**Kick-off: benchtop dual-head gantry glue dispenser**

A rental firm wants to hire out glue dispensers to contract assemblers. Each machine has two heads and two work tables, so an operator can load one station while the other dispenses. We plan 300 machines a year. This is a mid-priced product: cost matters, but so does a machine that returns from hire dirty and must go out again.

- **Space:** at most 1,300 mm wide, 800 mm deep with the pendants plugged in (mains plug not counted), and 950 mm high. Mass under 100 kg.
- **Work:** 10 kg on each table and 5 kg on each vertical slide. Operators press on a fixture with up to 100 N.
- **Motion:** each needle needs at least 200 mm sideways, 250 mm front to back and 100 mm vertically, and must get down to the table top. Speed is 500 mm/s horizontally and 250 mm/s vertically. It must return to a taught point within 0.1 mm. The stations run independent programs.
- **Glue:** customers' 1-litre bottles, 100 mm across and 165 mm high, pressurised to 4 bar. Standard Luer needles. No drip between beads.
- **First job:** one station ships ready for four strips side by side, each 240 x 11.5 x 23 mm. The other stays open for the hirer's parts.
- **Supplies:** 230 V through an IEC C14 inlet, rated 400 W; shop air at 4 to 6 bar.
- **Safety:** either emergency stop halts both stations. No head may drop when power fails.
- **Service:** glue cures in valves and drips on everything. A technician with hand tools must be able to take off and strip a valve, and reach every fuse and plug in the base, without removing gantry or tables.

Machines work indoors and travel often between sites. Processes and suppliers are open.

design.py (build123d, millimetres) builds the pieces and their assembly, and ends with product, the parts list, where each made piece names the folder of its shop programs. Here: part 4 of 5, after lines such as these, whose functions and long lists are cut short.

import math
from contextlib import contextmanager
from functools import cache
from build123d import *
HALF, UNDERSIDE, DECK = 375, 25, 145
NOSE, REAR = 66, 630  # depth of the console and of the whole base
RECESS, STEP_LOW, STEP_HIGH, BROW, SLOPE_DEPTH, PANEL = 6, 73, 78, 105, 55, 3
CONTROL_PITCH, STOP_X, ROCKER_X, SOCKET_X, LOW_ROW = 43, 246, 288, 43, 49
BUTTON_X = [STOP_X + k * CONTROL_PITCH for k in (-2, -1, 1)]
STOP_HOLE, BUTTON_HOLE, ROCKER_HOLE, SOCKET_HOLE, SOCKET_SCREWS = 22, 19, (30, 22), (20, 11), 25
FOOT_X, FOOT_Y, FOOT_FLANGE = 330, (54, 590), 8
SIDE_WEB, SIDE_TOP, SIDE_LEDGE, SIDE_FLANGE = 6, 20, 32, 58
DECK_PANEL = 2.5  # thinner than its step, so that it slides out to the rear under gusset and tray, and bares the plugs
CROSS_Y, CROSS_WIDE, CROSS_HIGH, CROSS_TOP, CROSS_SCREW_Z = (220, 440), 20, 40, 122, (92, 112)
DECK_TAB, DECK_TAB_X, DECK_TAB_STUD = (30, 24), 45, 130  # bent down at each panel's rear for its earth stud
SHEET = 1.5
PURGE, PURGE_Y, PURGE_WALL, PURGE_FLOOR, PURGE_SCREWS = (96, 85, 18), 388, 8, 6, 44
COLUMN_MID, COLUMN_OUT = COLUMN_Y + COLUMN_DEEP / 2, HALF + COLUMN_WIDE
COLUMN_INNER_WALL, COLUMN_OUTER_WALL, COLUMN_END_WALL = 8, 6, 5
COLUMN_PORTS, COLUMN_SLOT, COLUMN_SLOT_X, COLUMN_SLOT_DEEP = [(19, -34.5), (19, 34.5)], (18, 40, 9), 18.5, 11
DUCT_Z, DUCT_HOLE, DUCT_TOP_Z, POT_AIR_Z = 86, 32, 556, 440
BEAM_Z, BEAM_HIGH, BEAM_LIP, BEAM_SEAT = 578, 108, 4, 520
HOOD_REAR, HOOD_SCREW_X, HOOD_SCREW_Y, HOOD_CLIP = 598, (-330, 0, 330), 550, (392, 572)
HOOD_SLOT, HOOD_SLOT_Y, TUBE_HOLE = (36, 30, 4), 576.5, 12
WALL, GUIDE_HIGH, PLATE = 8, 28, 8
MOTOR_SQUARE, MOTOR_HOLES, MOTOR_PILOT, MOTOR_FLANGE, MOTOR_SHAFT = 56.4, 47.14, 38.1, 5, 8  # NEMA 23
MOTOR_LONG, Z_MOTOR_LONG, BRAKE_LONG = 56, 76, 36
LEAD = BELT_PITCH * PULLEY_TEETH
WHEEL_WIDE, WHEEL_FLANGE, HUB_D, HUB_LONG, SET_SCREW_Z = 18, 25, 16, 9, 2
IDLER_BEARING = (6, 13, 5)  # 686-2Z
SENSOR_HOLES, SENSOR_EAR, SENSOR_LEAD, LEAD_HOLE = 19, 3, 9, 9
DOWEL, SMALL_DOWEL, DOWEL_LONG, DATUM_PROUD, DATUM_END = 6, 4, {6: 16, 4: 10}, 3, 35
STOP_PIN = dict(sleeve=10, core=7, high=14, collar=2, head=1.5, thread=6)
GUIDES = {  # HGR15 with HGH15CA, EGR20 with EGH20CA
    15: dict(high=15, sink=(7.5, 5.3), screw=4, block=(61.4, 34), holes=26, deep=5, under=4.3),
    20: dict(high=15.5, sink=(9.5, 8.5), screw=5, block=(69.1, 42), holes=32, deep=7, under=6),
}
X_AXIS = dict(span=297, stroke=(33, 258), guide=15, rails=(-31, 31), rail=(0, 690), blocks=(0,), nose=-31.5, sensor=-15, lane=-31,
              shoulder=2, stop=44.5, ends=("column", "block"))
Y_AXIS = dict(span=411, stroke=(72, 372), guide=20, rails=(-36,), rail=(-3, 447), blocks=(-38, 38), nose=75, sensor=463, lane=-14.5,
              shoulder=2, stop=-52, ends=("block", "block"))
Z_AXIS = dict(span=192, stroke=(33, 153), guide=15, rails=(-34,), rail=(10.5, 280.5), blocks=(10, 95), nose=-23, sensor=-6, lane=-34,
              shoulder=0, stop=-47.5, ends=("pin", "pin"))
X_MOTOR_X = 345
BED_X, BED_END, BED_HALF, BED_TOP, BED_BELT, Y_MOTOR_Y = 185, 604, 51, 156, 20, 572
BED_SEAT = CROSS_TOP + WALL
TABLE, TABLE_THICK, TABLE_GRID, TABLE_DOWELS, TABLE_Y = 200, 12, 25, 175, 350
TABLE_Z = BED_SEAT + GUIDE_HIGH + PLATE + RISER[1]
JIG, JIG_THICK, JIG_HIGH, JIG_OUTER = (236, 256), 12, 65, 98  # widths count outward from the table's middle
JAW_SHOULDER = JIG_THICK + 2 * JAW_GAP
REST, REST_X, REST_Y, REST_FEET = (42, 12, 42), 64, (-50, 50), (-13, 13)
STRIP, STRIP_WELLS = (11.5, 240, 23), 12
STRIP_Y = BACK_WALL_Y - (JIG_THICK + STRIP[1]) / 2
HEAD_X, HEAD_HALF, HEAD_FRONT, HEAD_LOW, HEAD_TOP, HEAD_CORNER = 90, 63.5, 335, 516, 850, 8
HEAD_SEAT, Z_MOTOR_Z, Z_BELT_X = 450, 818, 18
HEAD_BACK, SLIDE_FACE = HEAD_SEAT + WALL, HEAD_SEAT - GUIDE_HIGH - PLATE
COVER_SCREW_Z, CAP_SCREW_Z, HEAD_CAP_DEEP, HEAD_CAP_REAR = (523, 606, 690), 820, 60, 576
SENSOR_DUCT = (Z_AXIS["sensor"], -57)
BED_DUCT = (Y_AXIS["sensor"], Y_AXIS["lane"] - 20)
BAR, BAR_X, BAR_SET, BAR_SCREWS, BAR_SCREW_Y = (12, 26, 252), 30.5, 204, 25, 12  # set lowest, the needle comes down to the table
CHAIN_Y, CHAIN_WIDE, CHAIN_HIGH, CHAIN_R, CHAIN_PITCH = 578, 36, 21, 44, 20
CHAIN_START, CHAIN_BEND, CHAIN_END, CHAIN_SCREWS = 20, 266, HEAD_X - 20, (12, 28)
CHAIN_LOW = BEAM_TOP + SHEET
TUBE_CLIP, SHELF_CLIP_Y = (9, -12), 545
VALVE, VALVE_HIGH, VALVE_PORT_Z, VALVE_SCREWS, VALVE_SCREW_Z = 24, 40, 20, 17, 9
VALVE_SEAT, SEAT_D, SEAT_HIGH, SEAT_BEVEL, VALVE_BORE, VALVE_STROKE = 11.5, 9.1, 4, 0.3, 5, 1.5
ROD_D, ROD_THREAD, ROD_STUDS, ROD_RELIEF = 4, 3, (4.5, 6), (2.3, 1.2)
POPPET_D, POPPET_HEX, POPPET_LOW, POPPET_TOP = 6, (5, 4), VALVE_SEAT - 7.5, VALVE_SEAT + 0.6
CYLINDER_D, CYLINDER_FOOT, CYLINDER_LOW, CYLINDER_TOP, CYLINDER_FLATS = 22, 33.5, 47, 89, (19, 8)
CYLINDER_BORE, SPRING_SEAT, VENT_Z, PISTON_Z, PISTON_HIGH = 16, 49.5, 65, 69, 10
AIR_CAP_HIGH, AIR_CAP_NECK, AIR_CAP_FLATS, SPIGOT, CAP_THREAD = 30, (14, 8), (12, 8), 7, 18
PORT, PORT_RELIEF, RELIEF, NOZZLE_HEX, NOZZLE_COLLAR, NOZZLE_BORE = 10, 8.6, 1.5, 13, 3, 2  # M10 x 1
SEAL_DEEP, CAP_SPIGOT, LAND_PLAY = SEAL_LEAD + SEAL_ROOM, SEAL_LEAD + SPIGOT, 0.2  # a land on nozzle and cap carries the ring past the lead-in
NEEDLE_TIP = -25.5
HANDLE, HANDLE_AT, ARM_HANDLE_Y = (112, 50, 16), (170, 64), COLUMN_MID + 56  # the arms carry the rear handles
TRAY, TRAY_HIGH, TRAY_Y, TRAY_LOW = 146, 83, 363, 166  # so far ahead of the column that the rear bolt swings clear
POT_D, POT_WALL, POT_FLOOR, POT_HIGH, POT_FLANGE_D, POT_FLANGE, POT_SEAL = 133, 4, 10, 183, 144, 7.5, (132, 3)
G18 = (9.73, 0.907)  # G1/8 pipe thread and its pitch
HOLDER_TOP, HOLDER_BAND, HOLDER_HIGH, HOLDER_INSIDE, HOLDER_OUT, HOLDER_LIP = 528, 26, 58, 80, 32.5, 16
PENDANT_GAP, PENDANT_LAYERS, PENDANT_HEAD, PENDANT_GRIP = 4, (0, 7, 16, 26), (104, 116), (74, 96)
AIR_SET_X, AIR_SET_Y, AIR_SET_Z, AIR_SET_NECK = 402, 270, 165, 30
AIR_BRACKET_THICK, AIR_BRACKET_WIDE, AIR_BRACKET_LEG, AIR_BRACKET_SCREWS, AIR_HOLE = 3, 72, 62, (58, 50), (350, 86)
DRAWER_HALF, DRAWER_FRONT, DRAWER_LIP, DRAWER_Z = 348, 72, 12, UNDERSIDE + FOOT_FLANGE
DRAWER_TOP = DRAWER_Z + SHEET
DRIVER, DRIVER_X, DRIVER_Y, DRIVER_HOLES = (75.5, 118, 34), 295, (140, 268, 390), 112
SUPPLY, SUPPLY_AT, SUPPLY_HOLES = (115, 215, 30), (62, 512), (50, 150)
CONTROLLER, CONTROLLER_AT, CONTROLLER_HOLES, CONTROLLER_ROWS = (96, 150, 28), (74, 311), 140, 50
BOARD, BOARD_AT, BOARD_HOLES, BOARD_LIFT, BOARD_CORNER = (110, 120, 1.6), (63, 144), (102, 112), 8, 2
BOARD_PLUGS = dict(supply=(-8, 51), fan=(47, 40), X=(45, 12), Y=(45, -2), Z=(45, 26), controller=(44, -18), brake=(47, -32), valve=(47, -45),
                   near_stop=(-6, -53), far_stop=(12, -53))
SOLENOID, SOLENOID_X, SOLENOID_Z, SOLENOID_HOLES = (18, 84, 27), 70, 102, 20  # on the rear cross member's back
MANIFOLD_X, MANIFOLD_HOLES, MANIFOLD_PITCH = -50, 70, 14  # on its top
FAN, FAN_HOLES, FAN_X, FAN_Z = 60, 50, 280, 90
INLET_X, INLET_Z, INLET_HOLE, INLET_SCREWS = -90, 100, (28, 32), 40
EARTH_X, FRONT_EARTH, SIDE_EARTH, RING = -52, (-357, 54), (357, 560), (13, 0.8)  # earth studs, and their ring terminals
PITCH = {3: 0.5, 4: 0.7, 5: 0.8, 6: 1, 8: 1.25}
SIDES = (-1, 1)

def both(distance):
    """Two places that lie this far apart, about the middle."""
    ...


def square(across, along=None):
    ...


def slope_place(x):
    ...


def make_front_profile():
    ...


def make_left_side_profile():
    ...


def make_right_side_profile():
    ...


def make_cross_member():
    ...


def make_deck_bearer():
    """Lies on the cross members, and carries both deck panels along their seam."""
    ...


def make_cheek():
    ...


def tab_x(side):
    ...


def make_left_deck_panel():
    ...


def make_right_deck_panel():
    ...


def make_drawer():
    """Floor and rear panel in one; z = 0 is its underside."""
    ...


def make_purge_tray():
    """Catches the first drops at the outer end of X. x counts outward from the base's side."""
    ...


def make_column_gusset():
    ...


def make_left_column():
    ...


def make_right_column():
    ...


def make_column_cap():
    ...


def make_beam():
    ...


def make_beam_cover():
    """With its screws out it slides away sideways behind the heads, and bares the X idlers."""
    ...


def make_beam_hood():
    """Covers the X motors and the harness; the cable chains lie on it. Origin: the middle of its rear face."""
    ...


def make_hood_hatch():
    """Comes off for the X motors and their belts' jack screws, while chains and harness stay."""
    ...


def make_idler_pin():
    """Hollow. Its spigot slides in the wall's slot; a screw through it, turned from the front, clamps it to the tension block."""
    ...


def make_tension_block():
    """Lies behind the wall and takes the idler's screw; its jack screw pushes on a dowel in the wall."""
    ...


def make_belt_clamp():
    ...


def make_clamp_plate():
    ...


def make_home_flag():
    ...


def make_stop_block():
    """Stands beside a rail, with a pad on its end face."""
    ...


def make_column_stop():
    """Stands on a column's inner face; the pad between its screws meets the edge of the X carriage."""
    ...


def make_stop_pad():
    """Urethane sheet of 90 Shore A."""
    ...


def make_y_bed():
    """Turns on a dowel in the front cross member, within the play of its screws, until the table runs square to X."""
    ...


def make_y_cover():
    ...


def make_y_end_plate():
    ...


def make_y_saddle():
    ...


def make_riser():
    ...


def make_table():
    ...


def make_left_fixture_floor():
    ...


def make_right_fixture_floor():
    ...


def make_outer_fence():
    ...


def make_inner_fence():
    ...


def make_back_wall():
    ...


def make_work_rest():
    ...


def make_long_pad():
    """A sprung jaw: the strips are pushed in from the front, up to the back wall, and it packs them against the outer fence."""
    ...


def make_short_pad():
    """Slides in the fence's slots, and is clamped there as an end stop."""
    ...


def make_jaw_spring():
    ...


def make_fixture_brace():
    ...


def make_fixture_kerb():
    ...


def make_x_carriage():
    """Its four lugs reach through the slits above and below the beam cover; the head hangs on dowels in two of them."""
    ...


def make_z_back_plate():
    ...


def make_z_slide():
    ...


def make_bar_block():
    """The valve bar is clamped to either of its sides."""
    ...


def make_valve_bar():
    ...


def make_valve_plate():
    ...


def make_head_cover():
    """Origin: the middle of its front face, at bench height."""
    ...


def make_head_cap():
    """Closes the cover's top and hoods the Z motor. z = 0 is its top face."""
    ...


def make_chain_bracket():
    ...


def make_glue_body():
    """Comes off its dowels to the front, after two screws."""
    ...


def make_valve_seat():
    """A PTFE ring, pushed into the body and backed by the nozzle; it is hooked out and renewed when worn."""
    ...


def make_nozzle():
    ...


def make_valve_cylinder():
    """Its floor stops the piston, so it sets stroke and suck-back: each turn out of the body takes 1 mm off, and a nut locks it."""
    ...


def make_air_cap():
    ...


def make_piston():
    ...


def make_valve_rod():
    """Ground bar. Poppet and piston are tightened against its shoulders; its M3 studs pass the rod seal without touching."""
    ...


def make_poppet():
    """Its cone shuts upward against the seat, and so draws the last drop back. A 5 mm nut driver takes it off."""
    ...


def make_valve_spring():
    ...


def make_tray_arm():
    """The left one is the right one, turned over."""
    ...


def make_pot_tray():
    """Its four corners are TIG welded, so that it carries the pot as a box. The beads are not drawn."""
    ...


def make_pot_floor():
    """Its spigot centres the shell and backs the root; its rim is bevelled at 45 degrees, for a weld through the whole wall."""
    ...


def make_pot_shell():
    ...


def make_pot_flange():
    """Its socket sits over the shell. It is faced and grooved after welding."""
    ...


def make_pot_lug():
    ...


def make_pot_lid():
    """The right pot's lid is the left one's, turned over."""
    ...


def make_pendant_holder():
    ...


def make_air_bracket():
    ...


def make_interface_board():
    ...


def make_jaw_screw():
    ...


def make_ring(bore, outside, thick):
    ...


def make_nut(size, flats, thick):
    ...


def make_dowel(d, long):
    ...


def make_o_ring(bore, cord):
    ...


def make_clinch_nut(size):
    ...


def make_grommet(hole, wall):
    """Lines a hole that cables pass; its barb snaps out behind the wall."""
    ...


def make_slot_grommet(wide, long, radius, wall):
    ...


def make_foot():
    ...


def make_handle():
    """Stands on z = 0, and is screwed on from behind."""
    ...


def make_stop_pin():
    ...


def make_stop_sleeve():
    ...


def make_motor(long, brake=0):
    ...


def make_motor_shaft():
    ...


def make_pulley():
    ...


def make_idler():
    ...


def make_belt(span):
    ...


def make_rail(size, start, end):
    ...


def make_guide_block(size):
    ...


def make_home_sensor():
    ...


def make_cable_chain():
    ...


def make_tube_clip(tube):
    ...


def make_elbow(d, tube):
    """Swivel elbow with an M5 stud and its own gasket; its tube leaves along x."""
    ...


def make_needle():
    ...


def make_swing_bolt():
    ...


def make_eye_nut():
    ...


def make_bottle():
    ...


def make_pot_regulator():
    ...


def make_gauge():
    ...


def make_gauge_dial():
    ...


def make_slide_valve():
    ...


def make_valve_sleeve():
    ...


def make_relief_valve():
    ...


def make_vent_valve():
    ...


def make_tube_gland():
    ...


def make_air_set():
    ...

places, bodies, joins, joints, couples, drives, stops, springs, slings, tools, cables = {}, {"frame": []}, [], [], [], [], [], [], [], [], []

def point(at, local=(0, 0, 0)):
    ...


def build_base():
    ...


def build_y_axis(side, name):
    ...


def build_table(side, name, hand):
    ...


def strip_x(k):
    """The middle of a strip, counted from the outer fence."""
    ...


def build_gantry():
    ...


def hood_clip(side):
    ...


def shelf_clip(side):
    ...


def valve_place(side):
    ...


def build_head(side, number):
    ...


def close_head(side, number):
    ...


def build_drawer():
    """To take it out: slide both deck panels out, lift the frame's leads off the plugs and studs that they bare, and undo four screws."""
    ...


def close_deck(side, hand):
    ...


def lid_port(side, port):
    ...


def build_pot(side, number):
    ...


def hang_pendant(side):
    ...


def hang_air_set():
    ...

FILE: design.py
# Thrust: the motor's torque at speed, and its holding torque, over the pulley's 9.55 mm radius
TRAVERSE = {"rated": 70, "peak": 125, "speed": 500}
LIFT = {"rated": 130, "peak": 205, "speed": 250, "brake": True}


def build():
    stations = list(zip(SIDES, (1, 2), ("Left", "Right")))
    build_base()
    build_gantry()
    for side, number, hand in stations:
        build_y_axis(side, f"Y{number}")
        build_head(side, number)
        close_head(side, number)
    build_drawer()
    hang_air_set()
    for side, number, hand in stations:
        close_deck(side, hand)
        build_table(side, f"Y{number}", hand)
        build_pot(side, number)
        hang_pendant(side)


# ---------------------------------------------------------------- cables and tubes
# Supply rails
#   230 V AC, 2 A at most: mains inlet (filter, fuse T4 A) > each station's rocker (both poles) > its power supply; 2 x 0.75 mm2.
#   Earth, 1 mm2: inlet > its own stud on the drawer. Two more studs there > each side's power supply, side profile and deck panel;
#     the left side profile's stud > the front profile.
#   24 V, 8.8 A, one for each station: power supply > interface board (fuse F1 7.5 A); 2 x 1.5 mm2.
#     Behind fuses of their own: stop loops, brake and solenoid valve (F2 1 A), controller (F3 1 A), fan (F4 0.5 A).
#   24 V drive rail, 6 A: behind the board's soft start and both stop relays. It feeds the three drivers.
#   5 V, 0.3 A: controller > DE-9 socket > pendant, with RS-232.
# Each station
#   X, Y and Z motor, 3 A a phase: a DM542 driver each (4.2 A peak), 4 x 0.75 mm2; step and direction from the controller.
#     Y: through the base. X: up the column into the beam's hood. Z: on through the cable chain.
#   Z brake, 24 V 4 W: the board's MOSFET Q2, 2 x 0.25 mm2 beside the Z motor's cable. It holds without power.
#   X, Y and Z home sensor (the motors have no encoders): controller inputs 1 to 3, 3 x 0.14 mm2 beside each motor's cable.
#   Start, pause and home button: controller inputs 4 to 6. Solenoid valve, 2.5 W: the board's MOSFET Q3.
#   Emergency stop, 4 x 0.25 mm2 from each button to each board: two loops, each through both buttons, hold two force-guided relays.
#     Brake, solenoid valve and controller input 7 hang on the loop itself, so the brake shuts before the drives let go.
#     The brake also shuts when the drive rail sags under 20 V.
#     The relays pull in again only when the home button is pressed, and not if either has a welded contact.
#   Fan, 2 W: the board, ahead of the stop relays. It draws air in through floor and rear wall, over supply and drivers.
# Air, 0.4 to 0.6 MPa: filter regulator > manifold > solenoid valve > valve cylinder, and manifold > slide valve > pot regulator.
# Glue: one tube from the bottle's floor through the lid, behind the beam and over the head to the valve. It lies outside all covers,
#   in two snap clips, and is changed without tools.
# The harness is tied at both ends of each chain and along the drawer; the ties are not drawn

SHEATH, GREY, ORANGE, PALE, EARTH = "black rubber", "grey plastic", "#f58a1f plastic", "#f4f4f2 plastic", "#7fb516 plastic"
# The drawer's own leads slide out with it, under the cross members and, between these widths, under the Y motors
DRAWER_RUN, FLOOR_RUN, MOTOR_LANE = 77, 47, (134, 235)
BED_RUN, DECK_RUN = 102, 131  # the frame's leads stay above them: under the beds, and over the cross members

class via(tuple):
    """A point that a cable sweeps through. At the other points of its route it rounds a corner."""


def lay(d, finish, *route):
    """A cable along these points. A name among them is the body that carries the points after it."""
    body, marks, through = "frame", [], []
    for item in route:
        if isinstance(item, str):
            body = item
        else:
            marks.append((body, Vector(*item), isinstance(item, via)))
    last = len(marks) - 1
    for k, (body, here, swept) in enumerate(marks):
        before, after = here - marks[max(k - 1, 0)][1], marks[min(k + 1, last)][1] - here
        if k in (0, last):
            stations = [(here, before + after)]
        elif swept:
            stations = [(here, before.normalized() + after.normalized())]
        else:
            room = min(before.length * (0.95 if k == 1 else 0.49), after.length * (0.95 if k == last - 1 else 0.49))
            cut = min(3.5 * d * math.tan(math.radians(before.get_angle(after) / 2)), room)
            stations = [(here - before.normalized() * cut, before), (here + after.normalized() * cut, after)]
        through += [[body, [round(v, 1) for v in at], [round(v, 3) for v in way.normalized()]] for at, way in stations]
    cables.append({"d": d, "finish": finish, "through": through})


def rise(at, level=DECK_RUN):
    """Up from a plug."""
    return [at, (at[0], at[1], level)]


def drop(at, level=DECK_RUN):
    return rise(at, level)[::-1]


def driver_plug(side, axis, along, out=6, z=DRAWER_TOP + 20):
    return (side * (DRIVER_X - DRIVER[0] / 2 - out), DRIVER_Y["YXZ".index(axis)] + along, z)


def to_driver(side, start, axis, along, z):
    """From a plug in the middle of the drawer down to its floor, and under the Y motor's path into the side of a driver's plug."""
    plug, (inner, outer) = driver_plug(side, axis, along, 10, z), MOTOR_LANE
    return [*rise(start, DRAWER_RUN), (side * inner, start[1], DRAWER_RUN), (side * inner, start[1], z), (side * (inner + 30), start[1], z),
            (side * (outer - 15), plug[1], z), plug]


def board_plug(side, name):
    x, y = BOARD_PLUGS[name]
    return (side * BOARD_AT[0] + x, BOARD_AT[1] + y, DRAWER_Z + BOARD_LIFT + BOARD[2])


def controller_plug(side, row, along):
    return (side * (CONTROLLER_AT[0] + row * CONTROLLER_ROWS / 2), CONTROLLER_AT[1] + along, DRAWER_TOP + CONTROLLER[2] + 6)


def supply_terminal(side, across):
    return (side * (SUPPLY_AT[0] + across), SUPPLY_AT[1] - SUPPLY[1] / 2 + 6, DRAWER_TOP + 16)


def motor_socket(piece, copy, long, out=0):
    return tuple(point(places[piece][copy], (MOTOR_SQUARE / 2 + 6 + out, 0, 7 - long)))


def into_column(side, x, dy, dz, top):
    """From over the rear cross member at this width, through the duct, and up inside a column to this height."""
    y, z, inside = COLUMN_MID + dy, DUCT_Z + dz, side * (COLUMN_OUT - 13)
    way_down = [(side * x, y, z)] if x > BED_X else [(side * x, y, BED_RUN + 4), (side * 270, y, z)]
    return [(side * x, CROSS_Y[1] + 40, DECK_RUN), *way_down, (inside, y, z), (inside, y, top)]


def behind_x_motor(side, z, inner):
    x, y = side * (COLUMN_OUT - 13), HOOD_REAR - 8
    return [(x, y, z), (side * inner, y, z)]


def through_chain(side, y, carriage):
    """Up through the hood and round the cable chain, in the lane at this depth."""
    low, mid, top = (CHAIN_LOW + CHAIN_HIGH / 2 + k * CHAIN_R for k in range(3))
    bend = [(side * (CHAIN_BEND + CHAIN_R * math.sin(a)), y, mid - CHAIN_R * math.cos(a)) for a in (k * math.pi / 4 for k in range(5))]
    return [(side * 150, y, low - 46), (side * 4, y, low - 46), (side * 4, y, low), via((side * (CHAIN_BEND - 30), y, low)), *map(via, bend),
            via((side * (CHAIN_BEND - 30), y, top)), carriage, via((side * CHAIN_END, y, top))]


def wire_supply(side):
    inlet, rocker = (INLET_X + 7 * side, REAR - 46, INLET_Z), (side * ROCKER_X, RECESS + 28, LOW_ROW)
    outer, rear, mains = side * (DRAWER_HALF - 10), Y_MOTOR_Y - 40, supply_terminal(side, 40)
    lay(6, SHEATH, inlet, (inlet[0], rear, BED_RUN + 12), (outer, rear, BED_RUN + 12), (outer, CROSS_Y[1] + 40, DECK_RUN), (outer, 130, DECK_RUN),
        (outer, 72, 80), (rocker[0] + 5 * side, 60, LOW_ROW), (rocker[0] + 5 * side, *rocker[1:]))
    outer -= 10 * side
    lay(6, SHEATH, (rocker[0] - 5 * side, *rocker[1:]), (rocker[0] - 5 * side, 64, LOW_ROW), (outer, 80, 82), (outer, 136, DECK_RUN), (outer, 360, DECK_RUN),
        (outer, mains[1], BED_RUN), *drop(mains, BED_RUN))
    middle = side * CONTROLLER_AT[0]
    lay(6, "#b02418 plastic", *rise(supply_terminal(side, -10), DRAWER_RUN - 1), (middle, 375, DRAWER_RUN - 1), (middle, 235, DRAWER_RUN - 1),
        *drop(board_plug(side, "supply"), DRAWER_RUN - 1))
    plug, fan, x = board_plug(side, "fan"), (side * (FAN_X - 24), REAR - SHEET - 25, FAN_Z - 17), side * (MOTOR_LANE[0] + 12)
    lay(3, SHEATH, *rise(plug, 72), (side * 126, plug[1] + 10, 72), (x, 225, FLOOR_RUN + 10), (x, 480, FLOOR_RUN + 10), (fan[0], 540, FLOOR_RUN + 10),
        (fan[0], 575, fan[2]), fan)
    lay(4, GREY, *rise(board_plug(side, "controller"), DRAWER_RUN + 2), *drop(controller_plug(side, 1, -50), DRAWER_RUN + 2))
    coil = (side * (SOLENOID_X + 38), CROSS_Y[1] + 26, SOLENOID_Z + SOLENOID[0] / 2 + 1)
    lay(3, SHEATH, *rise(board_plug(side, "valve")), (coil[0], 190, DECK_RUN), *drop(coil))
    for k, axis in enumerate("YXZ"):
        lay(4, "#b02418 plastic", *to_driver(side, board_plug(side, axis), axis, 12, FLOOR_RUN - 3))
        lay(3, GREY, *to_driver(side, controller_plug(side, 1, -38 + 10 * k), axis, -22, FLOOR_RUN + 3))


def wire_earth(side):
    """From this side's stud on the drawer."""
    x, rim, floor = tab_x(side), RING[0] / 2 - 1, DRAWER_Z + RING[1]
    rings = [REAR - SHEET - (k + 1) * RING[1] for k in range(3)]
    terminal = supply_terminal(side, 26)
    lay(3, EARTH, (x, rings[0], INLET_Z - rim), (x, 590, INLET_Z - rim), (terminal[0], 500, 72), *drop(terminal, 72))
    lay(3, EARTH, (x + side * rim, rings[1], INLET_Z), (x + side * rim, 608, INLET_Z), (x + side * rim, 608, 72), (side * 130, 608, 72), (side * 130, 608, 50),
        (side * 200, SIDE_EARTH[1] + rim, 50), *drop((side * SIDE_EARTH[0], SIDE_EARTH[1] + rim, floor), 50))
    tab = (x, REAR - DECK_PANEL - RING[1], DECK_TAB_STUD - rim)
    lay(3, EARTH, (x, rings[2], INLET_Z + rim), (x, 560, INLET_Z + rim), (x, 560, tab[2]), tab)  # a loop that lets the panel out by a hand's breadth


def wire_console(side):
    for k, x in enumerate(BUTTON_X):
        at, level, plug = slope_place(side * x), 88 + 4 * k, controller_plug(side, -1, -50 + 8 * k)
        lane = plug[0] + side * 5 * k
        lay(3, GREY, point(at, (0, 0, -26)), point(at, (0, 0, -40)), (side * x, 70 + 4 * k, level), (lane, 70 + 4 * k, level), (lane, 150, DECK_RUN),
            (lane, 235, DECK_RUN), *drop(plug))
    at = slope_place(side * STOP_X)
    for across, board, plug, level in ((5, side, "near_stop", BED_RUN), (-5, -side, "far_stop", BED_RUN + 9 + 3 * side)):
        lay(4, SHEATH, point(at, (side * across, 0, -38)), point(at, (side * across, 0, -50)), (side * (STOP_X + across), board_plug(board, plug)[1], level),
            *drop(board_plug(board, plug), level))
    socket, plug = (side * SOCKET_X, RECESS + 9, LOW_ROW), controller_plug(side, -1, -20)
    lay(4, GREY, socket, (socket[0], 55, LOW_ROW), (socket[0], 60, BED_RUN), (side * 66, 110, DECK_RUN), (side * 66, 270, DECK_RUN), *drop(plug))
    boot = (side * (COLUMN_OUT + PENDANT_GAP + sum(PENDANT_LAYERS[1:3]) / 2), COLUMN_MID, HOLDER_TOP - PENDANT_GRIP[1] - 32)
    sag = ([(425, 490, 350), (413, 452, 290), (399, 432, 215), (394, 412, 133), (384, 330, 22), (376, 190, 4), (366, 62, 4), (324, 10, 4), (255, -23, 3),
            (185, -36, 3), (115, -50, 17), (73, -54, 33)] if side < 0 else
           [(418, 472, 347), (409, 420, 273), (405, 385, 192), (394, 372, 100), (385, 320, 18), (376, 190, 4), (367, 62, 12), (332, 20, 16), (243, 12, 4),
            (173, -20, 3), (121, -34, 10), (74, -52, 32)])
    lay(5, ORANGE, boot, via((*boot[:2], boot[2] - 12)), *[via((side * x, y, z)) for x, y, z in sag], via((side * (SOCKET_X + 8), -56, 46)),
        via((side * SOCKET_X, RECESS - 49, LOW_ROW)), (side * SOCKET_X, RECESS - 46, LOW_ROW))


def wire_axes(side, number):
    copy, carriage, head, top = number - 1, f"X{number}", side * HEAD_X, CHAIN_LOW + CHAIN_HIGH / 2 + 2 * CHAIN_R
    y_motor = motor_socket("Stepper motor", 2 + copy, MOTOR_LONG)
    lay(6, SHEATH, *rise(driver_plug(side, "Y", 28)), (side * 275, 205, DECK_RUN), (side * 275, CROSS_Y[1] + 32, DECK_RUN), (side * 275, 484, 92),
        (y_motor[0], 496, y_motor[2]), y_motor)
    x, y, plug = side * BED_X + BED_BELT, Y_MOTOR_Y - Y_AXIS["sensor"], controller_plug(side, 1, -5)
    lay(3, GREY, (x + Y_AXIS["lane"] - 7, y, BED_SEAT + SENSOR_LEAD), (x + BED_DUCT[1], y, BED_SEAT + SENSOR_LEAD), (x + BED_DUCT[1], y, BED_RUN - 6),
        (side * 120, y, BED_RUN - 6), (side * 120, 170, DECK_RUN), (side * 120, 280, DECK_RUN), *drop(plug))

    x_motor = motor_socket("Stepper motor", copy, MOTOR_LONG)
    lay(6, SHEATH, *rise(driver_plug(side, "X", 28)), (side * 263, 340, DECK_RUN), *into_column(side, 263, 0, -7, DUCT_TOP_Z - 14),
        *behind_x_motor(side, DUCT_TOP_Z - 14, 270), (side * 270, *x_motor[1:]), x_motor)
    sensor = (side * (X_MOTOR_X - X_AXIS["sensor"] + 3.5), BEAM_SEAT - SENSOR_LEAD, BEAM_Z - side * X_AXIS["lane"])
    x = side * (COLUMN_OUT - 20)
    lay(3, GREY, *rise(controller_plug(side, 1, 20)), *into_column(side, 99, -8, 4, 300), (x, sensor[1] - 8, 400), (x, *sensor[1:]), sensor)

    z_motor = motor_socket("Brake motor", copy, Z_MOTOR_LONG)
    for d, start, x, dy, dz, z, lane, off in ((6, rise(driver_plug(side, "Z", 24)), 251, -7, -3, -6, -11, -4),
                                              (3, [*rise(board_plug(side, "brake")), (side * 114, 190, DECK_RUN)], 114, -4, 8, 0, -6, 4)):
        lay(d, SHEATH, *start, *into_column(side, x, dy, dz, DUCT_TOP_Z + z), *behind_x_motor(side, DUCT_TOP_Z + z, 240),
            *through_chain(side, CHAIN_Y + lane, carriage), (side * 44, CHAIN_Y + lane, top), (side * 44, 490, top),
            (z_motor[0] + off, 490, top), (z_motor[0] + off, z_motor[1], top + 14), (z_motor[0] + off, *z_motor[1:]))
    x, y, z = head + Z_BELT_X + SENSOR_DUCT[1], HEAD_SEAT - SENSOR_LEAD, Z_MOTOR_Z - Z_AXIS["sensor"]
    lay(3, GREY, *rise(controller_plug(side, 1, 10)), (side * 104, 350, DECK_RUN), *into_column(side, 104, 1, 9, DUCT_TOP_Z + 4),
        *behind_x_motor(side, DUCT_TOP_Z + 4, 240), *through_chain(side, CHAIN_Y - 2, carriage), (side * 38, CHAIN_Y - 2, top), (side * 38, 475, top + 8),
        (x, 475, top + 30), (x, 475, z), (x, y, z), (head + Z_BELT_X + Z_AXIS["lane"] - 7, y, z))


def pipe_station(side, number):
    carriage, bar, top = f"X{number}", f"valve bar {number}", CHAIN_LOW + CHAIN_HIGH / 2 + 2 * CHAIN_R
    solenoid, outlet = places["Solenoid valve"][number - 1], (MANIFOLD_X + side * MANIFOLD_PITCH / 2, CROSS_Y[1] + 15, CROSS_TOP + 10)
    port, y = point(solenoid, (0, SOLENOID[1] / 2 - 6, SOLENOID[2] / 2)), 490 - 6 * side
    lay(4, PALE, outlet, (outlet[0], y, outlet[2]), (side * 6, y, SOLENOID_Z + 6), (side * 6, *port[1:]), port)
    elbow = point(places["Air elbow"][number - 1], (9.9, 0, 7.5))
    clips = (side * (HEAD_X - HEAD_HALF - TUBE_CLIP[0]), HEAD_BACK - WALL / 2 + TUBE_CLIP[1])
    loop = ([(-21, 425, 494), (-26, 360, 488), (-45, 305, 486), bar, (-68, 318, 488), (-78, 358, 491)] if side < 0 else  # 250 long: enough for Z and bar
            [(34, 425, 497), (56, 398, 520), bar, (62, 378, 630)])
    port = point(solenoid, (0, 0, SOLENOID[2] + 10))
    lay(4, PALE, port, (port[0], COLUMN_MID + 7, port[2] - 6), *into_column(side, 270, 7, 6, DUCT_TOP_Z + 9)[1:],
        *behind_x_motor(side, DUCT_TOP_Z + 9, 240), *through_chain(side, CHAIN_Y + 3, carriage),
        (side * 30, CHAIN_Y + 3, top), (side * 22, 500, top), (*clips, top), via((*clips, COVER_SCREW_Z[2])), via((*clips, COVER_SCREW_Z[1])),
        via((*clips, COVER_SCREW_Z[0] + 5)), via((*clips, COVER_SCREW_Z[0] - 8)), *[p if p == bar else via(p) for p in loop], via((elbow[0] - 16 * side, *elbow[1:])), elbow)

    valve = point(lid_port(side, "air"), (0, 0, 134))
    outlet = (outlet[0] + side * MANIFOLD_PITCH, *outlet[1:])
    lay(6, PALE, outlet, (outlet[0], 500, outlet[2]), (outlet[0], COLUMN_MID + 8, DUCT_Z),
        *into_column(side, 270, 8, -2, POT_AIR_Z)[1:], (side * (COLUMN_OUT - 13), 582, POT_AIR_Z), via((side * 432, 586, 492)), via((side * 462, 530, 534)),
        via((valve[0] - 10 * side, valve[1] + 32, 536)), via((*valve[:2], valve[2] + 8)), valve)

    gland, elbow = point(lid_port(side, "glue")), point(places["Glue elbow"][number - 1], (17.6, 0, 11))
    fixed, moving = (point(clip(side), TUBE_CLIP) for clip in (hood_clip, shelf_clip))
    arch = ([(-9, 470, 770), (-7, 385, 809), (-12, 338, 797), (-32, 322, 760), (-62, 318, 690), (-95, 318, 590), bar, (-112, 326, 505)] if side < 0 else
            [(9, 470, 756), (11, 385, 782), (16, 338, 768), (36, 322, 732), (76, 318, 655), (106, 316, 580), (116, 316, 520), (106, 334, 498), (88, 352, 520),
             bar, (82, 350, 590), (101, 350, 616)])
    lay(6, PALE, (*gland[:2], TRAY_LOW + 19), via((*gland[:2], gland[2] - 20)), via((*gland[:2], gland[2] + 16)), via((*gland[:2], gland[2] + 24)),
        via((gland[0] - 12 * side, gland[1] + 12, 432)), via((side * 462, 470, 470)),
        via((side * 456, 550, 482)), via((fixed[0] + 22 * side, fixed[1], fixed[2] - 2)), via((fixed[0] + 6 * side, *fixed[1:])), via((fixed[0] - 6 * side, *fixed[1:])),
        via((side * 350, 606, 522)), via((side * 280, 626, 565)), via((side * 160, 630, 585)), via((side * 96, 630, 650)),  # free behind the beam, for X's travel
        carriage, via((moving[0], 590, moving[2] - 2)), via((moving[0], moving[1] + 8, moving[2])), via((moving[0], moving[1] - 5, moving[2])), via((moving[0], moving[1] - 12, moving[2])),
        via((side * 48, 514, 706)), via((side * 12, 496, 720)), *[p if p == bar else via(p) for p in arch],
        via((*elbow[:2], elbow[2] + 16)), elbow)


def wire():
    for side, number in zip(SIDES, (1, 2)):
        wire_supply(side)
        wire_earth(side)
        wire_console(side)
        wire_axes(side, number)
        pipe_station(side, number)
    rim, floor = RING[0] / 2 - 1, DRAWER_Z + RING[1]
    lay(3, EARTH, (INLET_X, REAR - 46, INLET_Z + 8), (INLET_X, REAR - 66, INLET_Z + 8), (EARTH_X, REAR - 66, INLET_Z + rim), (EARTH_X, REAR - SHEET - RING[1], INLET_Z + rim))
    lay(3, EARTH, *rise((FRONT_EARTH[0], SIDE_EARTH[1] - rim, floor + RING[1]), 48), *drop((FRONT_EARTH[0], FRONT_EARTH[1] + rim, floor), 48))
    outlet, inlet = (AIR_SET_X, AIR_SET_Y + 37, AIR_SET_Z - AIR_BRACKET_THICK - 20), (MANIFOLD_X, CROSS_Y[1] - 15, CROSS_TOP + 10)
    lay(6, PALE, outlet, (AIR_SET_X, AIR_HOLE[0], outlet[2]), (AIR_SET_X, *AIR_HOLE), (330, *AIR_HOLE), (280, AIR_HOLE[0], BED_RUN), (MANIFOLD_X, AIR_HOLE[0], BED_RUN),
        (MANIFOLD_X, 390, inlet[2]), inlet)


# ---------------------------------------------------------------- the pieces

WHITE, SILVER, BLACK, STEEL, STAINLESS = "#e9eae7 paint", "#b9bbba paint", "black plastic", "zinc steel", "stainless steel"
PROFILE, ALLOY, SHEET_ALLOY, SHEET_STEEL = "aluminium 6063-T6", "aluminium 6061-T6", "aluminium 5052-H32", "steel DC01"
INOX, TURNING_INOX, ACETAL = "stainless steel 304", "stainless steel 303", "acetal (POM)"


def thread(male, d, pitch, start, end):
    return {"male": male, "d": d, "pitch": pitch, "from": list(start), "to": list(end)}


def along_z(male, d, pitch, z0, z1, at=(0, 0)):
    return thread(male, d, pitch, (*at, z0), (*at, z1))


def made(material, finish, *threads):
    return {"material": material, "finish": finish, **({"threads": list(threads)} if threads else {})}


def bought(name, material, finish, *threads, **more):
    return {"bought": name, "material": material, "finish": finish, **({"threads": list(threads)} if threads else {}), **more}


def block_threads(size):
    guide = GUIDES[size]
    return [along_z(False, guide["screw"], PITCH[guide["screw"]], GUIDE_HIGH, GUIDE_HIGH - guide["deep"], at) for at in square(guide["holes"])]


MADE = {
    "Front profile": made(PROFILE, WHITE), "Left side profile": made(PROFILE, WHITE), "Right side profile": made(PROFILE, WHITE),
    "Cross member": made(ALLOY, "aluminium"), "Deck bearer": made(ALLOY, "aluminium"),
    "Cheek": made(SHEET_STEEL, WHITE), "Drawer": made(SHEET_STEEL, WHITE),
    "Left deck panel": made(SHEET_ALLOY, WHITE), "Right deck panel": made(SHEET_ALLOY, WHITE),
    "Purge tray": made("phenolic laminate", "#b4552c plastic"), "Column gusset": made(ALLOY, WHITE),
    "Left column": made(PROFILE, WHITE), "Right column": made(PROFILE, WHITE), "Column cap": made(SHEET_ALLOY, WHITE),
    "Beam": made(PROFILE, WHITE), "Beam cover": made(SHEET_ALLOY, WHITE), "Beam hood": made(SHEET_STEEL, WHITE),
    "Hood hatch": made(SHEET_STEEL, WHITE),
    "Idler pin": made("alloy steel 42CrMo4", "blackened steel"), "Tension block": made(ALLOY, "aluminium"),
    "Belt clamp": made(ALLOY, "aluminium"), "Clamp plate": made(INOX, STAINLESS), "Home flag": made(INOX, STAINLESS),
    "Y bed": made(PROFILE, "aluminium"), "Y cover": made(PROFILE, "aluminium"), "Y end plate": made(SHEET_ALLOY, WHITE),
    "Y saddle": made(ALLOY, "aluminium"), "Riser": made(ALLOY, "aluminium"), "Table": made(ALLOY, "aluminium"),
    "Left fixture floor": made(ACETAL, BLACK), "Right fixture floor": made(ACETAL, BLACK), "Outer fence": made(ACETAL, BLACK),
    "Inner fence": made(ACETAL, BLACK), "Back wall": made(ACETAL, BLACK), "Work rest": made(ACETAL, BLACK),
    "Long pad": made(ACETAL, BLACK), "Short pad": made(ACETAL, BLACK), "Fixture kerb": made(ACETAL, BLACK), "Fixture brace": made(INOX, STAINLESS),
    "Jaw spring": made(INOX, STAINLESS),
    "X carriage": made(ALLOY, "aluminium"), "Z back plate": made(ALLOY, "aluminium"), "Z slide": made(ALLOY, "aluminium"),
    "Bar block": made(ALLOY, "aluminium"), "Valve bar": made(ALLOY, "aluminium"), "Valve plate": made(ALLOY, "aluminium"),
    "Head cover": made(SHEET_ALLOY, SILVER), "Head cap": made(SHEET_ALLOY, SILVER), "Chain bracket": made(SHEET_ALLOY, "black paint"),
    "Glue body": made(TURNING_INOX, STAINLESS, along_z(False, PORT, 1, SEAL_DEEP, VALVE_SEAT + SEAT_HIGH - 2),
                      along_z(False, PORT, 1, VALVE_HIGH, VALVE_HIGH - SPIGOT - 1)),
    "Valve seat": made("PTFE", "white plastic"),
    "Nozzle": made(TURNING_INOX, STAINLESS, along_z(True, PORT, 1, SEAL_DEEP, VALVE_SEAT)),
    "Valve cylinder": made(ALLOY, "#1e9fc8 anodised aluminium", along_z(True, PORT, 1, CYLINDER_FOOT, CYLINDER_LOW - RELIEF),
                           along_z(False, CAP_THREAD, 1, CYLINDER_TOP - SEAL_DEEP, CYLINDER_TOP - CAP_SPIGOT - 1)),
    "Air cap": made(ALLOY, "aluminium", along_z(True, CAP_THREAD, 1, -CAP_SPIGOT, -SEAL_DEEP)),
    "Piston": made("brass C360", "brass", along_z(False, ROD_THREAD, PITCH[3], 0, ROD_STUDS[1] + 0.8)),
    "Valve rod": made(TURNING_INOX, STAINLESS, along_z(True, ROD_THREAD, PITCH[3], PISTON_Z + ROD_RELIEF[1], PISTON_Z + ROD_STUDS[1]),
                      along_z(True, ROD_THREAD, PITCH[3], POPPET_TOP - ROD_STUDS[0], POPPET_TOP - ROD_RELIEF[1])),
    "Poppet": made(TURNING_INOX, STAINLESS, along_z(False, ROD_THREAD, PITCH[3], POPPET_TOP, POPPET_TOP - ROD_STUDS[0] - 0.8)),
    "Valve spring": made(INOX, STAINLESS),
    "Tray arm": made(INOX, STAINLESS), "Pot tray": made(INOX, STAINLESS), "Pot floor": made(INOX, "#7d8283 paint"),
    "Pot shell": made(INOX, "#7d8283 paint"), "Pot flange": made(INOX, STAINLESS), "Pot lug": made(INOX, STAINLESS), "Pot lid": made(INOX, STAINLESS),
    "Pendant holder": made(SHEET_STEEL, WHITE), "Air bracket": made(SHEET_STEEL, "black paint"), "Interface board": made("FR4", "green"),
    "Stop block": made(ALLOY, "aluminium"), "Column stop": made(ALLOY, "aluminium"), "Stop pad": made("rubber PU", "black rubber"),
}

STEPPER = "stepper motor NEMA 23, 1.8 deg, 3 A, 1.2 N m"
BRAKE_STEPPER = "stepper motor NEMA 23, 1.8 deg, 3 A, 2.0 N m, with 24 V power-off brake 2 N m"
GUIDE_15, GUIDE_20 = "profile rail HGR15 with block HGH15CA", "profile rail EGR20 with block EGH20CA"
STOPPER = "urethane-coated steel stop pin 10 x 14, M6"
PLUG = "D-sub plug DE-9, moulded, with M3 thumbscrews"
STOP = "emergency stop button 22 mm, 4 NC with positive opening, 24 V 5 A"
ROCKER = "rocker switch KCD4, 2 pole, 250 V 16 A"
PENDANT = "teach pendant 5 V, RS-232"
REGULATOR = "air regulator G1/8, 0.4 MPa, with gauge"
AIR_SET = "filter regulator AFR2000, G1/4, 1 MPa, with gauge"
SLIDE_VALVE = "hand slide valve G1/8 with 6 mm push-in fitting"
PIPE = along_z(True, *G18, 0, -8)
BOUGHT = {
    "Stepper motor": bought(STEPPER, "steel", "black paint", grams=680), "Stepper motor shaft": bought(STEPPER, "steel", "steel"),
    "Brake motor": bought(BRAKE_STEPPER, "steel", "black paint", grams=1400), "Brake motor shaft": bought(BRAKE_STEPPER, "steel", "steel"),
    "Pulley": bought("timing pulley HTD 3M, 20 teeth, bore 8", "aluminium", "aluminium",
                     thread(False, 3, PITCH[3], (HUB_D / 2, 0, SET_SCREW_Z), (MOTOR_SHAFT / 2, 0, SET_SCREW_Z)),
                     thread(False, 3, PITCH[3], (0, HUB_D / 2, SET_SCREW_Z), (0, MOTOR_SHAFT / 2, SET_SCREW_Z))),
    "Idler": bought("timing idler pulley HTD 3M, 20 teeth, for two 686 bearings", "aluminium", "aluminium"),
    "Bearing inner ring": {"bought": "BEARING 686"}, "Bearing outer ring": {"bought": "BEARING 686"},
    "Bearing spacer": bought("spacer sleeve 6.2 x 8 x 8", "steel", STEEL),
    **{f"{name} belt": bought(f"endless timing belt HTD {2 * axis['span'] + LEAD}-3M, 3 mm pitch, 15 wide, steel cord", "TPU", "black rubber")
       for name, axis in zip("XYZ", (X_AXIS, Y_AXIS, Z_AXIS))},
    "X rail": bought(GUIDE_15, "steel", "steel"), "Z rail": bought(GUIDE_15, "steel", "steel"), "Y rail": bought(GUIDE_20, "steel", "steel"),
    "Guide block 15": bought(GUIDE_15, "steel", "steel", *block_threads(15), grams=180),
    "Guide block 20": bought(GUIDE_20, "steel", "steel", *block_threads(20), grams=240),
    "Home sensor": bought("slotted optical home switch, NPN, 24 V", "PBT-GF30", BLACK),
    "Stop pin": bought(STOPPER, "steel", "blackened steel", along_z(True, STOP_PIN["thread"], 1, 0, 0.5 - WALL)),
    "Stop pin sleeve": bought(STOPPER, "TPU", "black rubber"),
    "Cable chain": bought("cable chain 18 x 33, R44, with end brackets", "PA6", BLACK, flexible=True),
    "Tube clip": bought("screw-on tube clip for 4 mm", "PA6", BLACK), "Glue tube clip": bought("screw-on tube clip for 6 mm", "PA6", BLACK),
    "Jaw screw": bought(f"shoulder screw 5 x {JAW_SHOULDER}, M4", INOX, STAINLESS, along_z(True, 4, PITCH[4], -JAW_SHOULDER, -JAW_SHOULDER - 8)),
    **{f"{name} grommet": bought(f"cable grommet, hole {hole}, wall {wall}", "rubber EPDM", "black rubber") for name, hole, wall in (
        ("Lead", 9, 8), ("Duct", 32, 14), ("Side", 12, 6), ("Column", "18 x 40", 10), ("Chain", "30 x 36", 1.5))},
    "Earth ring terminal": bought("ring terminal M4", "copper", "tin"), "Toothed lock washer": bought("toothed lock washer DIN 6798 A 4.3", "steel", STEEL),
    "Foot": bought("rubber machine foot 44 x 25 with M8 stud", "rubber", "black rubber", along_z(True, 8, PITCH[8], 0, FOOT_FLANGE - 0.5)),
    "Handle": bought("tubular handle 112 x 50, M6", "aluminium", "black paint", *[along_z(False, 6, PITCH[6], 0, 16, (x, 0)) for x in both(HANDLE[0])]),
    "Dowel": {"bought": "ISO2338 6x16"}, "Small dowel": {"bought": "ISO2338 4x10"}, "Hinge pin": {"bought": "ISO2338 8x24"},
    "Stroke lock nut": {"bought": "ISO4035 M10x1", "finish": STAINLESS},
    "Washer": {"bought": "ISO7089 M5"}, "Nut": {"bought": "ISO4032 M4"}, "Earth stud nut": {"bought": "ISO4032 M4"},
    "Clinch nut M3": {"bought": "CLINCH M3"}, "Standoff": {"bought": "STANDOFF M3x8"},
    "Clinch nut M5": {"bought": "CLINCH M5", "material": "stainless steel 17-4PH", "finish": STAINLESS},  # the hardened kind, for stainless sheet
    "Rod seal": {"bought": "ORING 4x1.5", "material": "rubber FKM"}, "Piston seal": {"bought": "ORING 12x2", "material": "rubber NBR"},
    "Nozzle seal": {"bought": "ORING 8.5x1.5", "material": "rubber FKM"}, "Cap seal": {"bought": "ORING 16x1.5", "material": "rubber NBR"},
    "Lid seal": {"bought": "ORING 132x3", "material": "rubber FKM"},
    "Air elbow": bought("push-in elbow M5 for 4 mm tube", "brass", "nickel", along_z(True, 5, PITCH[5], 0, -4)),
    "Glue elbow": bought("tube elbow M5 for 6 mm tube", "PP", BLACK, along_z(True, 5, PITCH[5], 0, -4)),
    "Needle": bought("tapered dispensing needle 20 G, Luer", "PP", "#4a4a4a plastic"),
    "Swing bolt": bought("eye bolt DIN 444 B, M8 x 75", INOX, STAINLESS, along_z(True, 8, PITCH[8], 53, 75)),
    "Eye nut": bought("ring nut M8", INOX, STAINLESS, along_z(False, 8, PITCH[8], 0, 10)),
    "Glue bottle": bought("glue bottle 1 l", "HDPE", "white plastic", prop=True),
    "Pot regulator": bought(REGULATOR, "aluminium", "black paint", PIPE, along_z(False, *G18, 70, 62), grams=160),
    "Pot regulator ring": bought(REGULATOR, ACETAL, "#a01818 plastic"), "Pot gauge": bought(REGULATOR, "ABS", BLACK),
    "Pot gauge dial": bought(REGULATOR, "ABS", "white plastic"), "Supply gauge dial": bought(AIR_SET, "ABS", "white plastic"),
    "Slide valve": bought(SLIDE_VALVE, "brass", "nickel", PIPE), "Slide valve sleeve": bought(SLIDE_VALVE, "aluminium", "#1e9fc8 anodised aluminium"),
    "Relief valve": bought("pressure relief valve G1/8, 0.5 MPa", "brass", "brass", PIPE),
    "Vent valve": bought("push-button vent valve G1/8", "aluminium", "#e02a14 paint", PIPE),
    "Tube gland": bought("bored-through compression fitting G1/8 for 6 mm tube", INOX, STAINLESS, PIPE),
    "Filter regulator": bought(AIR_SET, "aluminium", "black paint", along_z(True, AIR_SET_NECK, 1.5, 0, 13), grams=200),
    "Filter bowl": bought(AIR_SET, "PC", "#ecedee plastic"), "Supply gauge": bought(AIR_SET, "ABS", BLACK),
    "Filter regulator ring": bought("panel nut M30 x 1.5", ACETAL, "#e02a14 plastic", along_z(False, AIR_SET_NECK, 1.5, 0, 10)),
    "Solenoid valve": bought("solenoid valve 3/2, 24 V 2.5 W", "aluminium", "aluminium"),
    "Air manifold": bought("push-in air manifold, 1 in and 4 out", "PBT-GF30", BLACK),
    "Workpiece": bought("customer's strip to be glued", "ABS", "#dfe0d6 plastic", prop=True),
    "Yellow workpiece": bought("customer's yellow strip to be glued", "ABS", "#f2d22e plastic", prop=True),
    "Push button": bought("metal push button 19 mm, 1 NO, 24 V 2 A", INOX, STAINLESS, along_z(True, BUTTON_HOLE, 1, 0, -16), grams=25),
    "Push button nut": bought("panel nut M19 x 1", "brass", "nickel", along_z(False, BUTTON_HOLE, 1, 0, 3)),
    "Emergency stop": bought(STOP, "PC", "#f5b50f plastic", along_z(True, STOP_HOLE, 1, 0, -16)),
    "Emergency stop mushroom": bought(STOP, "PC", "#e21d12 plastic"),
    "Emergency stop nut": bought("panel nut M22 x 1", "PA6-GF30", BLACK, along_z(False, STOP_HOLE, 1, 0, 4)),
    "Mains rocker frame": bought(ROCKER, "PA6", BLACK), "Mains rocker": bought(ROCKER, "PC", "#d4170f plastic"),
    "Pendant socket": bought("D-sub socket DE-9", "steel", STEEL, grams=8), "Pendant plug": bought(PLUG, "PVC", "#f58a1f plastic"),
    "Plug screw": bought(PLUG, "steel", "#f58a1f plastic", along_z(True, 3, PITCH[3], 2.5, 8)),
    "Jack post": bought("D-sub jack post M3", "brass", "nickel", along_z(True, 3, PITCH[3], 1, -4), along_z(False, 3, PITCH[3], 6, 1.8)),
    "Pendant back": bought(PENDANT, "ABS", "#26272a plastic"), "Pendant frame": bought(PENDANT, "TPE", "#ee7422 plastic"),
    "Pendant front": bought(PENDANT, "ABS", "#6f7378 plastic"),
    "Stepper driver": bought("stepper driver DM542, 24 V, 4.2 A peak", "aluminium", "black paint", grams=280),
    "Motion controller": bought("three-axis dispensing motion controller 24 V, 8 inputs, 8 outputs", "steel", "#3c4a5c paint", grams=400),
    "Power supply": bought("enclosed power supply 230 V to 24 V, 8.8 A, 200 W", "aluminium", "aluminium",
                           *[along_z(False, 4, PITCH[4], 0, 6, at) for at in square(*SUPPLY_HOLES)], grams=660),
    "Fan": bought("fan 60 x 25, 24 V 2 W", "PBT-GF30", BLACK),
    "Mains inlet": bought("mains inlet IEC C14 with filter and fuse T4 A, 250 V", "PA6", BLACK),
}


BRIGHT_SCREWS = ("Cap screw M3x30", "Cap screw M5x25", "Button screw M4x12", "Countersunk screw M3x8")


def show():
    needle = {side: point(valve_place(side), (0, 0, NEEDLE_TIP)) for side in SIDES}
    floor, gap, run = TABLE_Z + TABLE_THICK + JIG_THICK, 0.5, STRIP[1] / 2 - 10
    lanes, middle = [strip_x(k) - needle[-1][0] for k in (0, 3)], needle[-1][1] - TABLE_Y - STRIP_Y
    on_strips, on_floor = floor + REST[2] + STRIP[2] + gap - needle[-1][2], floor + gap - needle[1][2] + BAR_SET
    purge = HALF - PURGE[0] / 2 - needle[1][0]
    return [
        {"move": {"X1": lanes[0], "Y1": middle - run, "X2": purge, "valve bar 2": -BAR_SET}, "seconds": 1.2},
        {"move": {"Z1": on_strips, "Z2": on_floor}, "seconds": 0.7},
        {"move": {"valve 1": VALVE_STROKE, "valve 2": VALVE_STROKE}, "seconds": 0.2},
        {"move": {"Y1": middle + run}, "seconds": 1, "steady": True},
        {"move": {"X1": lanes[1], "valve 2": 0, "Z2": 0}, "seconds": 0.7},
        {"move": {"Y1": middle - run, "X2": 20, "Y2": 120}, "seconds": 1, "steady": True},
        {"move": {"valve 1": 0, "Z2": on_floor}, "seconds": 0.7},
        {"move": {"Z1": 0, "Y2": -40}, "seconds": 0.7},
        {"move": {"X1": 0, "Y1": -150, "Z2": 0}, "seconds": 0.7},
    ]


if __name__ == "__main__":
    build()
    wire()
    assembly = Compound(children=[
        *[at * make_front_profile() for at in places["Front profile"]],  # Front profile
        *[at * make_left_side_profile() for at in places["Left side profile"]],  # Left side profile
        *[at * make_right_side_profile() for at in places["Right side profile"]],  # Right side profile
        *[at * make_cross_member() for at in places["Cross member"]],  # Cross member
        *[at * make_deck_bearer() for at in places["Deck bearer"]],  # Deck bearer
        *[at * make_cheek() for at in places["Cheek"]],  # Cheek
        *[at * make_drawer() for at in places["Drawer"]],  # Drawer
        *[at * make_left_deck_panel() for at in places["Left deck panel"]],  # Left deck panel
        *[at * make_right_deck_panel() for at in places["Right deck panel"]],  # Right deck panel
        *[at * make_purge_tray() for at in places["Purge tray"]],  # Purge tray
        *[at * make_column_gusset() for at in places["Column gusset"]],  # Column gusset
        *[at * make_left_column() for at in places["Left column"]],  # Left column
        *[at * make_right_column() for at in places["Right column"]],  # Right column
        *[at * make_column_cap() for at in places["Column cap"]],  # Column cap
        *[at * make_beam() for at in places["Beam"]],  # Beam
        *[at * make_beam_cover() for at in places["Beam cover"]],  # Beam cover
        *[at * make_beam_hood() for at in places["Beam hood"]],  # Beam hood
        *[at * make_hood_hatch() for at in places["Hood hatch"]],  # Hood hatch
        *[at * make_idler_pin() for at in places["Idler pin"]],  # Idler pin
        *[at * make_tension_block() for at in places["Tension block"]],  # Tension block
        *[at * make_belt_clamp() for at in places["Belt clamp"]],  # Belt clamp
        *[at * make_clamp_plate() for at in places["Clamp plate"]],  # Clamp plate
        *[at * make_home_flag() for at in places["Home flag"]],  # Home flag
        *[at * make_stop_block() for at in places["Stop block"]],  # Stop block
        *[at * make_column_stop() for at in places["Column stop"]],  # Column stop
        *[at * make_stop_pad() for at in places["Stop pad"]],  # Stop pad
        *[at * make_y_bed() for at in places["Y bed"]],  # Y bed
        *[at * make_y_cover() for at in places["Y cover"]],  # Y cover
        *[at * make_y_end_plate() for at in places["Y end plate"]],  # Y end plate
        *[at * make_y_saddle() for at in places["Y saddle"]],  # Y saddle
        *[at * make_riser() for at in places["Riser"]],  # Riser
        *[at * make_table() for at in places["Table"]],  # Table
        *[at * make_left_fixture_floor() for at in places["Left fixture floor"]],  # Left fixture floor
        *[at * make_right_fixture_floor() for at in places["Right fixture floor"]],  # Right fixture floor
        *[at * make_outer_fence() for at in places["Outer fence"]],  # Outer fence
        *[at * make_inner_fence() for at in places["Inner fence"]],  # Inner fence
        *[at * make_back_wall() for at in places["Back wall"]],  # Back wall
        *[at * make_work_rest() for at in places["Work rest"]],  # Work rest
        *[at * make_long_pad() for at in places["Long pad"]],  # Long pad
        *[at * make_short_pad() for at in places["Short pad"]],  # Short pad

        *[at * make_fixture_kerb() for at in places["Fixture kerb"]],  # Fixture kerb
        *[at * make_fixture_brace() for at in places["Fixture brace"]],  # Fixture brace
        *[at * make_jaw_spring() for at in places["Jaw spring"]],  # Jaw spring
        *[at * make_x_carriage() for at in places["X carriage"]],  # X carriage
        *[at * make_z_back_plate() for at in places["Z back plate"]],  # Z back plate
        *[at * make_z_slide() for at in places["Z slide"]],  # Z slide
        *[at * make_bar_block() for at in places["Bar block"]],  # Bar block
        *[at * make_valve_bar() for at in places["Valve bar"]],  # Valve bar
        *[at * make_valve_plate() for at in places["Valve plate"]],  # Valve plate
        *[at * make_head_cover() for at in places["Head cover"]],  # Head cover
        *[at * make_head_cap() for at in places["Head cap"]],  # Head cap
        *[at * make_chain_bracket() for at in places["Chain bracket"]],  # Chain bracket
        *[at * make_glue_body() for at in places["Glue body"]],  # Glue body
        *[at * make_valve_seat() for at in places["Valve seat"]],  # Valve seat
        *[at * make_nozzle() for at in places["Nozzle"]],  # Nozzle
        *[at * make_valve_cylinder() for at in places["Valve cylinder"]],  # Valve cylinder
        *[at * make_air_cap() for at in places["Air cap"]],  # Air cap
        *[at * make_piston() for at in places["Piston"]],  # Piston
        *[at * make_valve_rod() for at in places["Valve rod"]],  # Valve rod
        *[at * make_poppet() for at in places["Poppet"]],  # Poppet
        *[at * make_valve_spring() for at in places["Valve spring"]],  # Valve spring
        *[at * make_tray_arm() for at in places["Tray arm"]],  # Tray arm
        *[at * make_pot_tray() for at in places["Pot tray"]],  # Pot tray
        *[at * make_pot_floor() for at in places["Pot floor"]],  # Pot floor
        *[at * make_pot_shell() for at in places["Pot shell"]],  # Pot shell
        *[at * make_pot_flange() for at in places["Pot flange"]],  # Pot flange
        *[at * make_pot_lug() for at in places["Pot lug"]],  # Pot lug
        *[at * make_pot_lid() for at in places["Pot lid"]],  # Pot lid
        *[at * make_pendant_holder() for at in places["Pendant holder"]],  # Pendant holder
        *[at * make_air_bracket() for at in places["Air bracket"]],  # Air bracket
        *[at * make_interface_board() for at in places["Interface board"]],  # Interface board
        *[at * make_motor(MOTOR_LONG) for at in places["Stepper motor"]],  # Stepper motor
        *[at * make_motor_shaft() for at in places["Stepper motor shaft"]],  # Stepper motor shaft
        *[at * make_motor(Z_MOTOR_LONG, BRAKE_LONG) for at in places["Brake motor"]],  # Brake motor
        *[at * make_motor_shaft() for at in places["Brake motor shaft"]],  # Brake motor shaft
        *[at * make_pulley() for at in places["Pulley"]],  # Pulley
        *[at * make_idler() for at in places["Idler"]],  # Idler
        *[at * make_ring(6, 8.2, 5) for at in places["Bearing inner ring"]],  # Bearing inner ring
        *[at * make_ring(8.7, 13, 5) for at in places["Bearing outer ring"]],  # Bearing outer ring
        *[at * make_ring(6.2, 8, WHEEL_WIDE - 2 * IDLER_BEARING[2]) for at in places["Bearing spacer"]],  # Bearing spacer
        *[at * make_belt(X_AXIS["span"]) for at in places["X belt"]],  # X belt
        *[at * make_belt(Y_AXIS["span"]) for at in places["Y belt"]],  # Y belt
        *[at * make_belt(Z_AXIS["span"]) for at in places["Z belt"]],  # Z belt
        *[at * make_rail(X_AXIS["guide"], *X_AXIS["rail"]) for at in places["X rail"]],  # X rail
        *[at * make_rail(Z_AXIS["guide"], *Z_AXIS["rail"]) for at in places["Z rail"]],  # Z rail
        *[at * make_rail(Y_AXIS["guide"], *Y_AXIS["rail"]) for at in places["Y rail"]],  # Y rail
        *[at * make_guide_block(15) for at in places["Guide block 15"]],  # Guide block 15
        *[at * make_guide_block(20) for at in places["Guide block 20"]],  # Guide block 20
        *[at * make_home_sensor() for at in places["Home sensor"]],  # Home sensor
        *[at * make_stop_pin() for at in places["Stop pin"]],  # Stop pin
        *[at * make_stop_sleeve() for at in places["Stop pin sleeve"]],  # Stop pin sleeve
        *[at * make_cable_chain() for at in places["Cable chain"]],  # Cable chain
        *[at * make_tube_clip(4) for at in places["Tube clip"]],  # Tube clip
        *[at * make_tube_clip(6) for at in places["Glue tube clip"]],  # Glue tube clip
        *[at * make_jaw_screw() for at in places["Jaw screw"]],  # Jaw screw
        *[at * make_grommet(LEAD_HOLE, WALL) for at in places["Lead grommet"]],  # Lead grommet
        *[at * make_grommet(DUCT_HOLE, SIDE_WEB + COLUMN_INNER_WALL) for at in places["Duct grommet"]],  # Duct grommet
        *[at * make_grommet(TUBE_HOLE, SIDE_WEB) for at in places["Side grommet"]],  # Side grommet
        *[at * make_slot_grommet(*COLUMN_SLOT, COLUMN_SLOT_DEEP - 1) for at in places["Column grommet"]],  # Column grommet
        *[at * make_slot_grommet(*HOOD_SLOT, SHEET) for at in places["Chain grommet"]],  # Chain grommet
        *[at * make_ring(4.3, *RING) for at in places["Earth ring terminal"]],  # Earth ring terminal
        *[at * make_ring(4.3, 8, 0.5) for at in places["Toothed lock washer"]],  # Toothed lock washer
        *[at * make_foot() for at in places["Foot"]],  # Foot
        *[at * make_handle() for at in places["Handle"]],  # Handle
        *[at * make_dowel(DOWEL, DOWEL_LONG[DOWEL]) for at in places["Dowel"]],  # Dowel
        *[at * make_dowel(SMALL_DOWEL, DOWEL_LONG[SMALL_DOWEL]) for at in places["Small dowel"]],  # Small dowel
        *[at * make_dowel(8, 24) for at in places["Hinge pin"]],  # Hinge pin
        *[at * make_nut(PORT, 16, 5) for at in places["Stroke lock nut"]],  # Stroke lock nut
        *[at * make_ring(5.3, 10, 1) for at in places["Washer"]],  # Washer
        *[at * make_nut(4, 7, 3.2) for at in places["Nut"]],  # Nut
        *[at * make_nut(4, 7, 3.2) for at in places["Earth stud nut"]],  # Earth stud nut
        *[at * make_clinch_nut(3) for at in places["Clinch nut M3"]],  # Clinch nut M3
        *[at * make_clinch_nut(5) for at in places["Clinch nut M5"]],  # Clinch nut M5
        *[at * make_ring(3, 4.2, BOARD_LIFT) for at in places["Standoff"]],  # Standoff
        *[at * make_o_ring(ROD_D, 1.5) for at in places["Rod seal"]],  # Rod seal
        *[at * make_o_ring(12, 2) for at in places["Piston seal"]],  # Piston seal
        *[at * make_o_ring(8.5, 1.5) for at in places["Nozzle seal"]],  # Nozzle seal
        *[at * make_o_ring(16, 1.5) for at in places["Cap seal"]],  # Cap seal
        *[at * make_o_ring(*POT_SEAL) for at in places["Lid seal"]],  # Lid seal
        *[at * make_elbow(9, 4) for at in places["Air elbow"]],  # Air elbow
        *[at * make_elbow(16, 6) for at in places["Glue elbow"]],  # Glue elbow
        *[at * make_needle() for at in places["Needle"]],  # Needle
        *[at * make_swing_bolt() for at in places["Swing bolt"]],  # Swing bolt
        *[at * make_eye_nut() for at in places["Eye nut"]],  # Eye nut
        *[at * make_bottle() for at in places["Glue bottle"]],  # Glue bottle
        *[at * make_pot_regulator() for at in places["Pot regulator"]],  # Pot regulator
        *[at * make_ring(30, 40, 8) for at in places["Pot regulator ring"]],  # Pot regulator ring
        *[at * make_gauge() for at in places["Pot gauge"]],  # Pot gauge
        *[at * make_gauge_dial() for at in places["Pot gauge dial"]],  # Pot gauge dial
        *[at * make_gauge_dial() for at in places["Supply gauge dial"]],  # Supply gauge dial
        *[at * make_slide_valve() for at in places["Slide valve"]],  # Slide valve
        *[at * make_valve_sleeve() for at in places["Slide valve sleeve"]],  # Slide valve sleeve
        *[at * make_relief_valve() for at in places["Relief valve"]],  # Relief valve
        *[at * make_vent_valve() for at in places["Vent valve"]],  # Vent valve
        *[at * make_tube_gland() for at in places["Tube gland"]],  # Tube gland
        *[at * make_air_set() for at in places["Filter regulator"]],  # Filter regulator
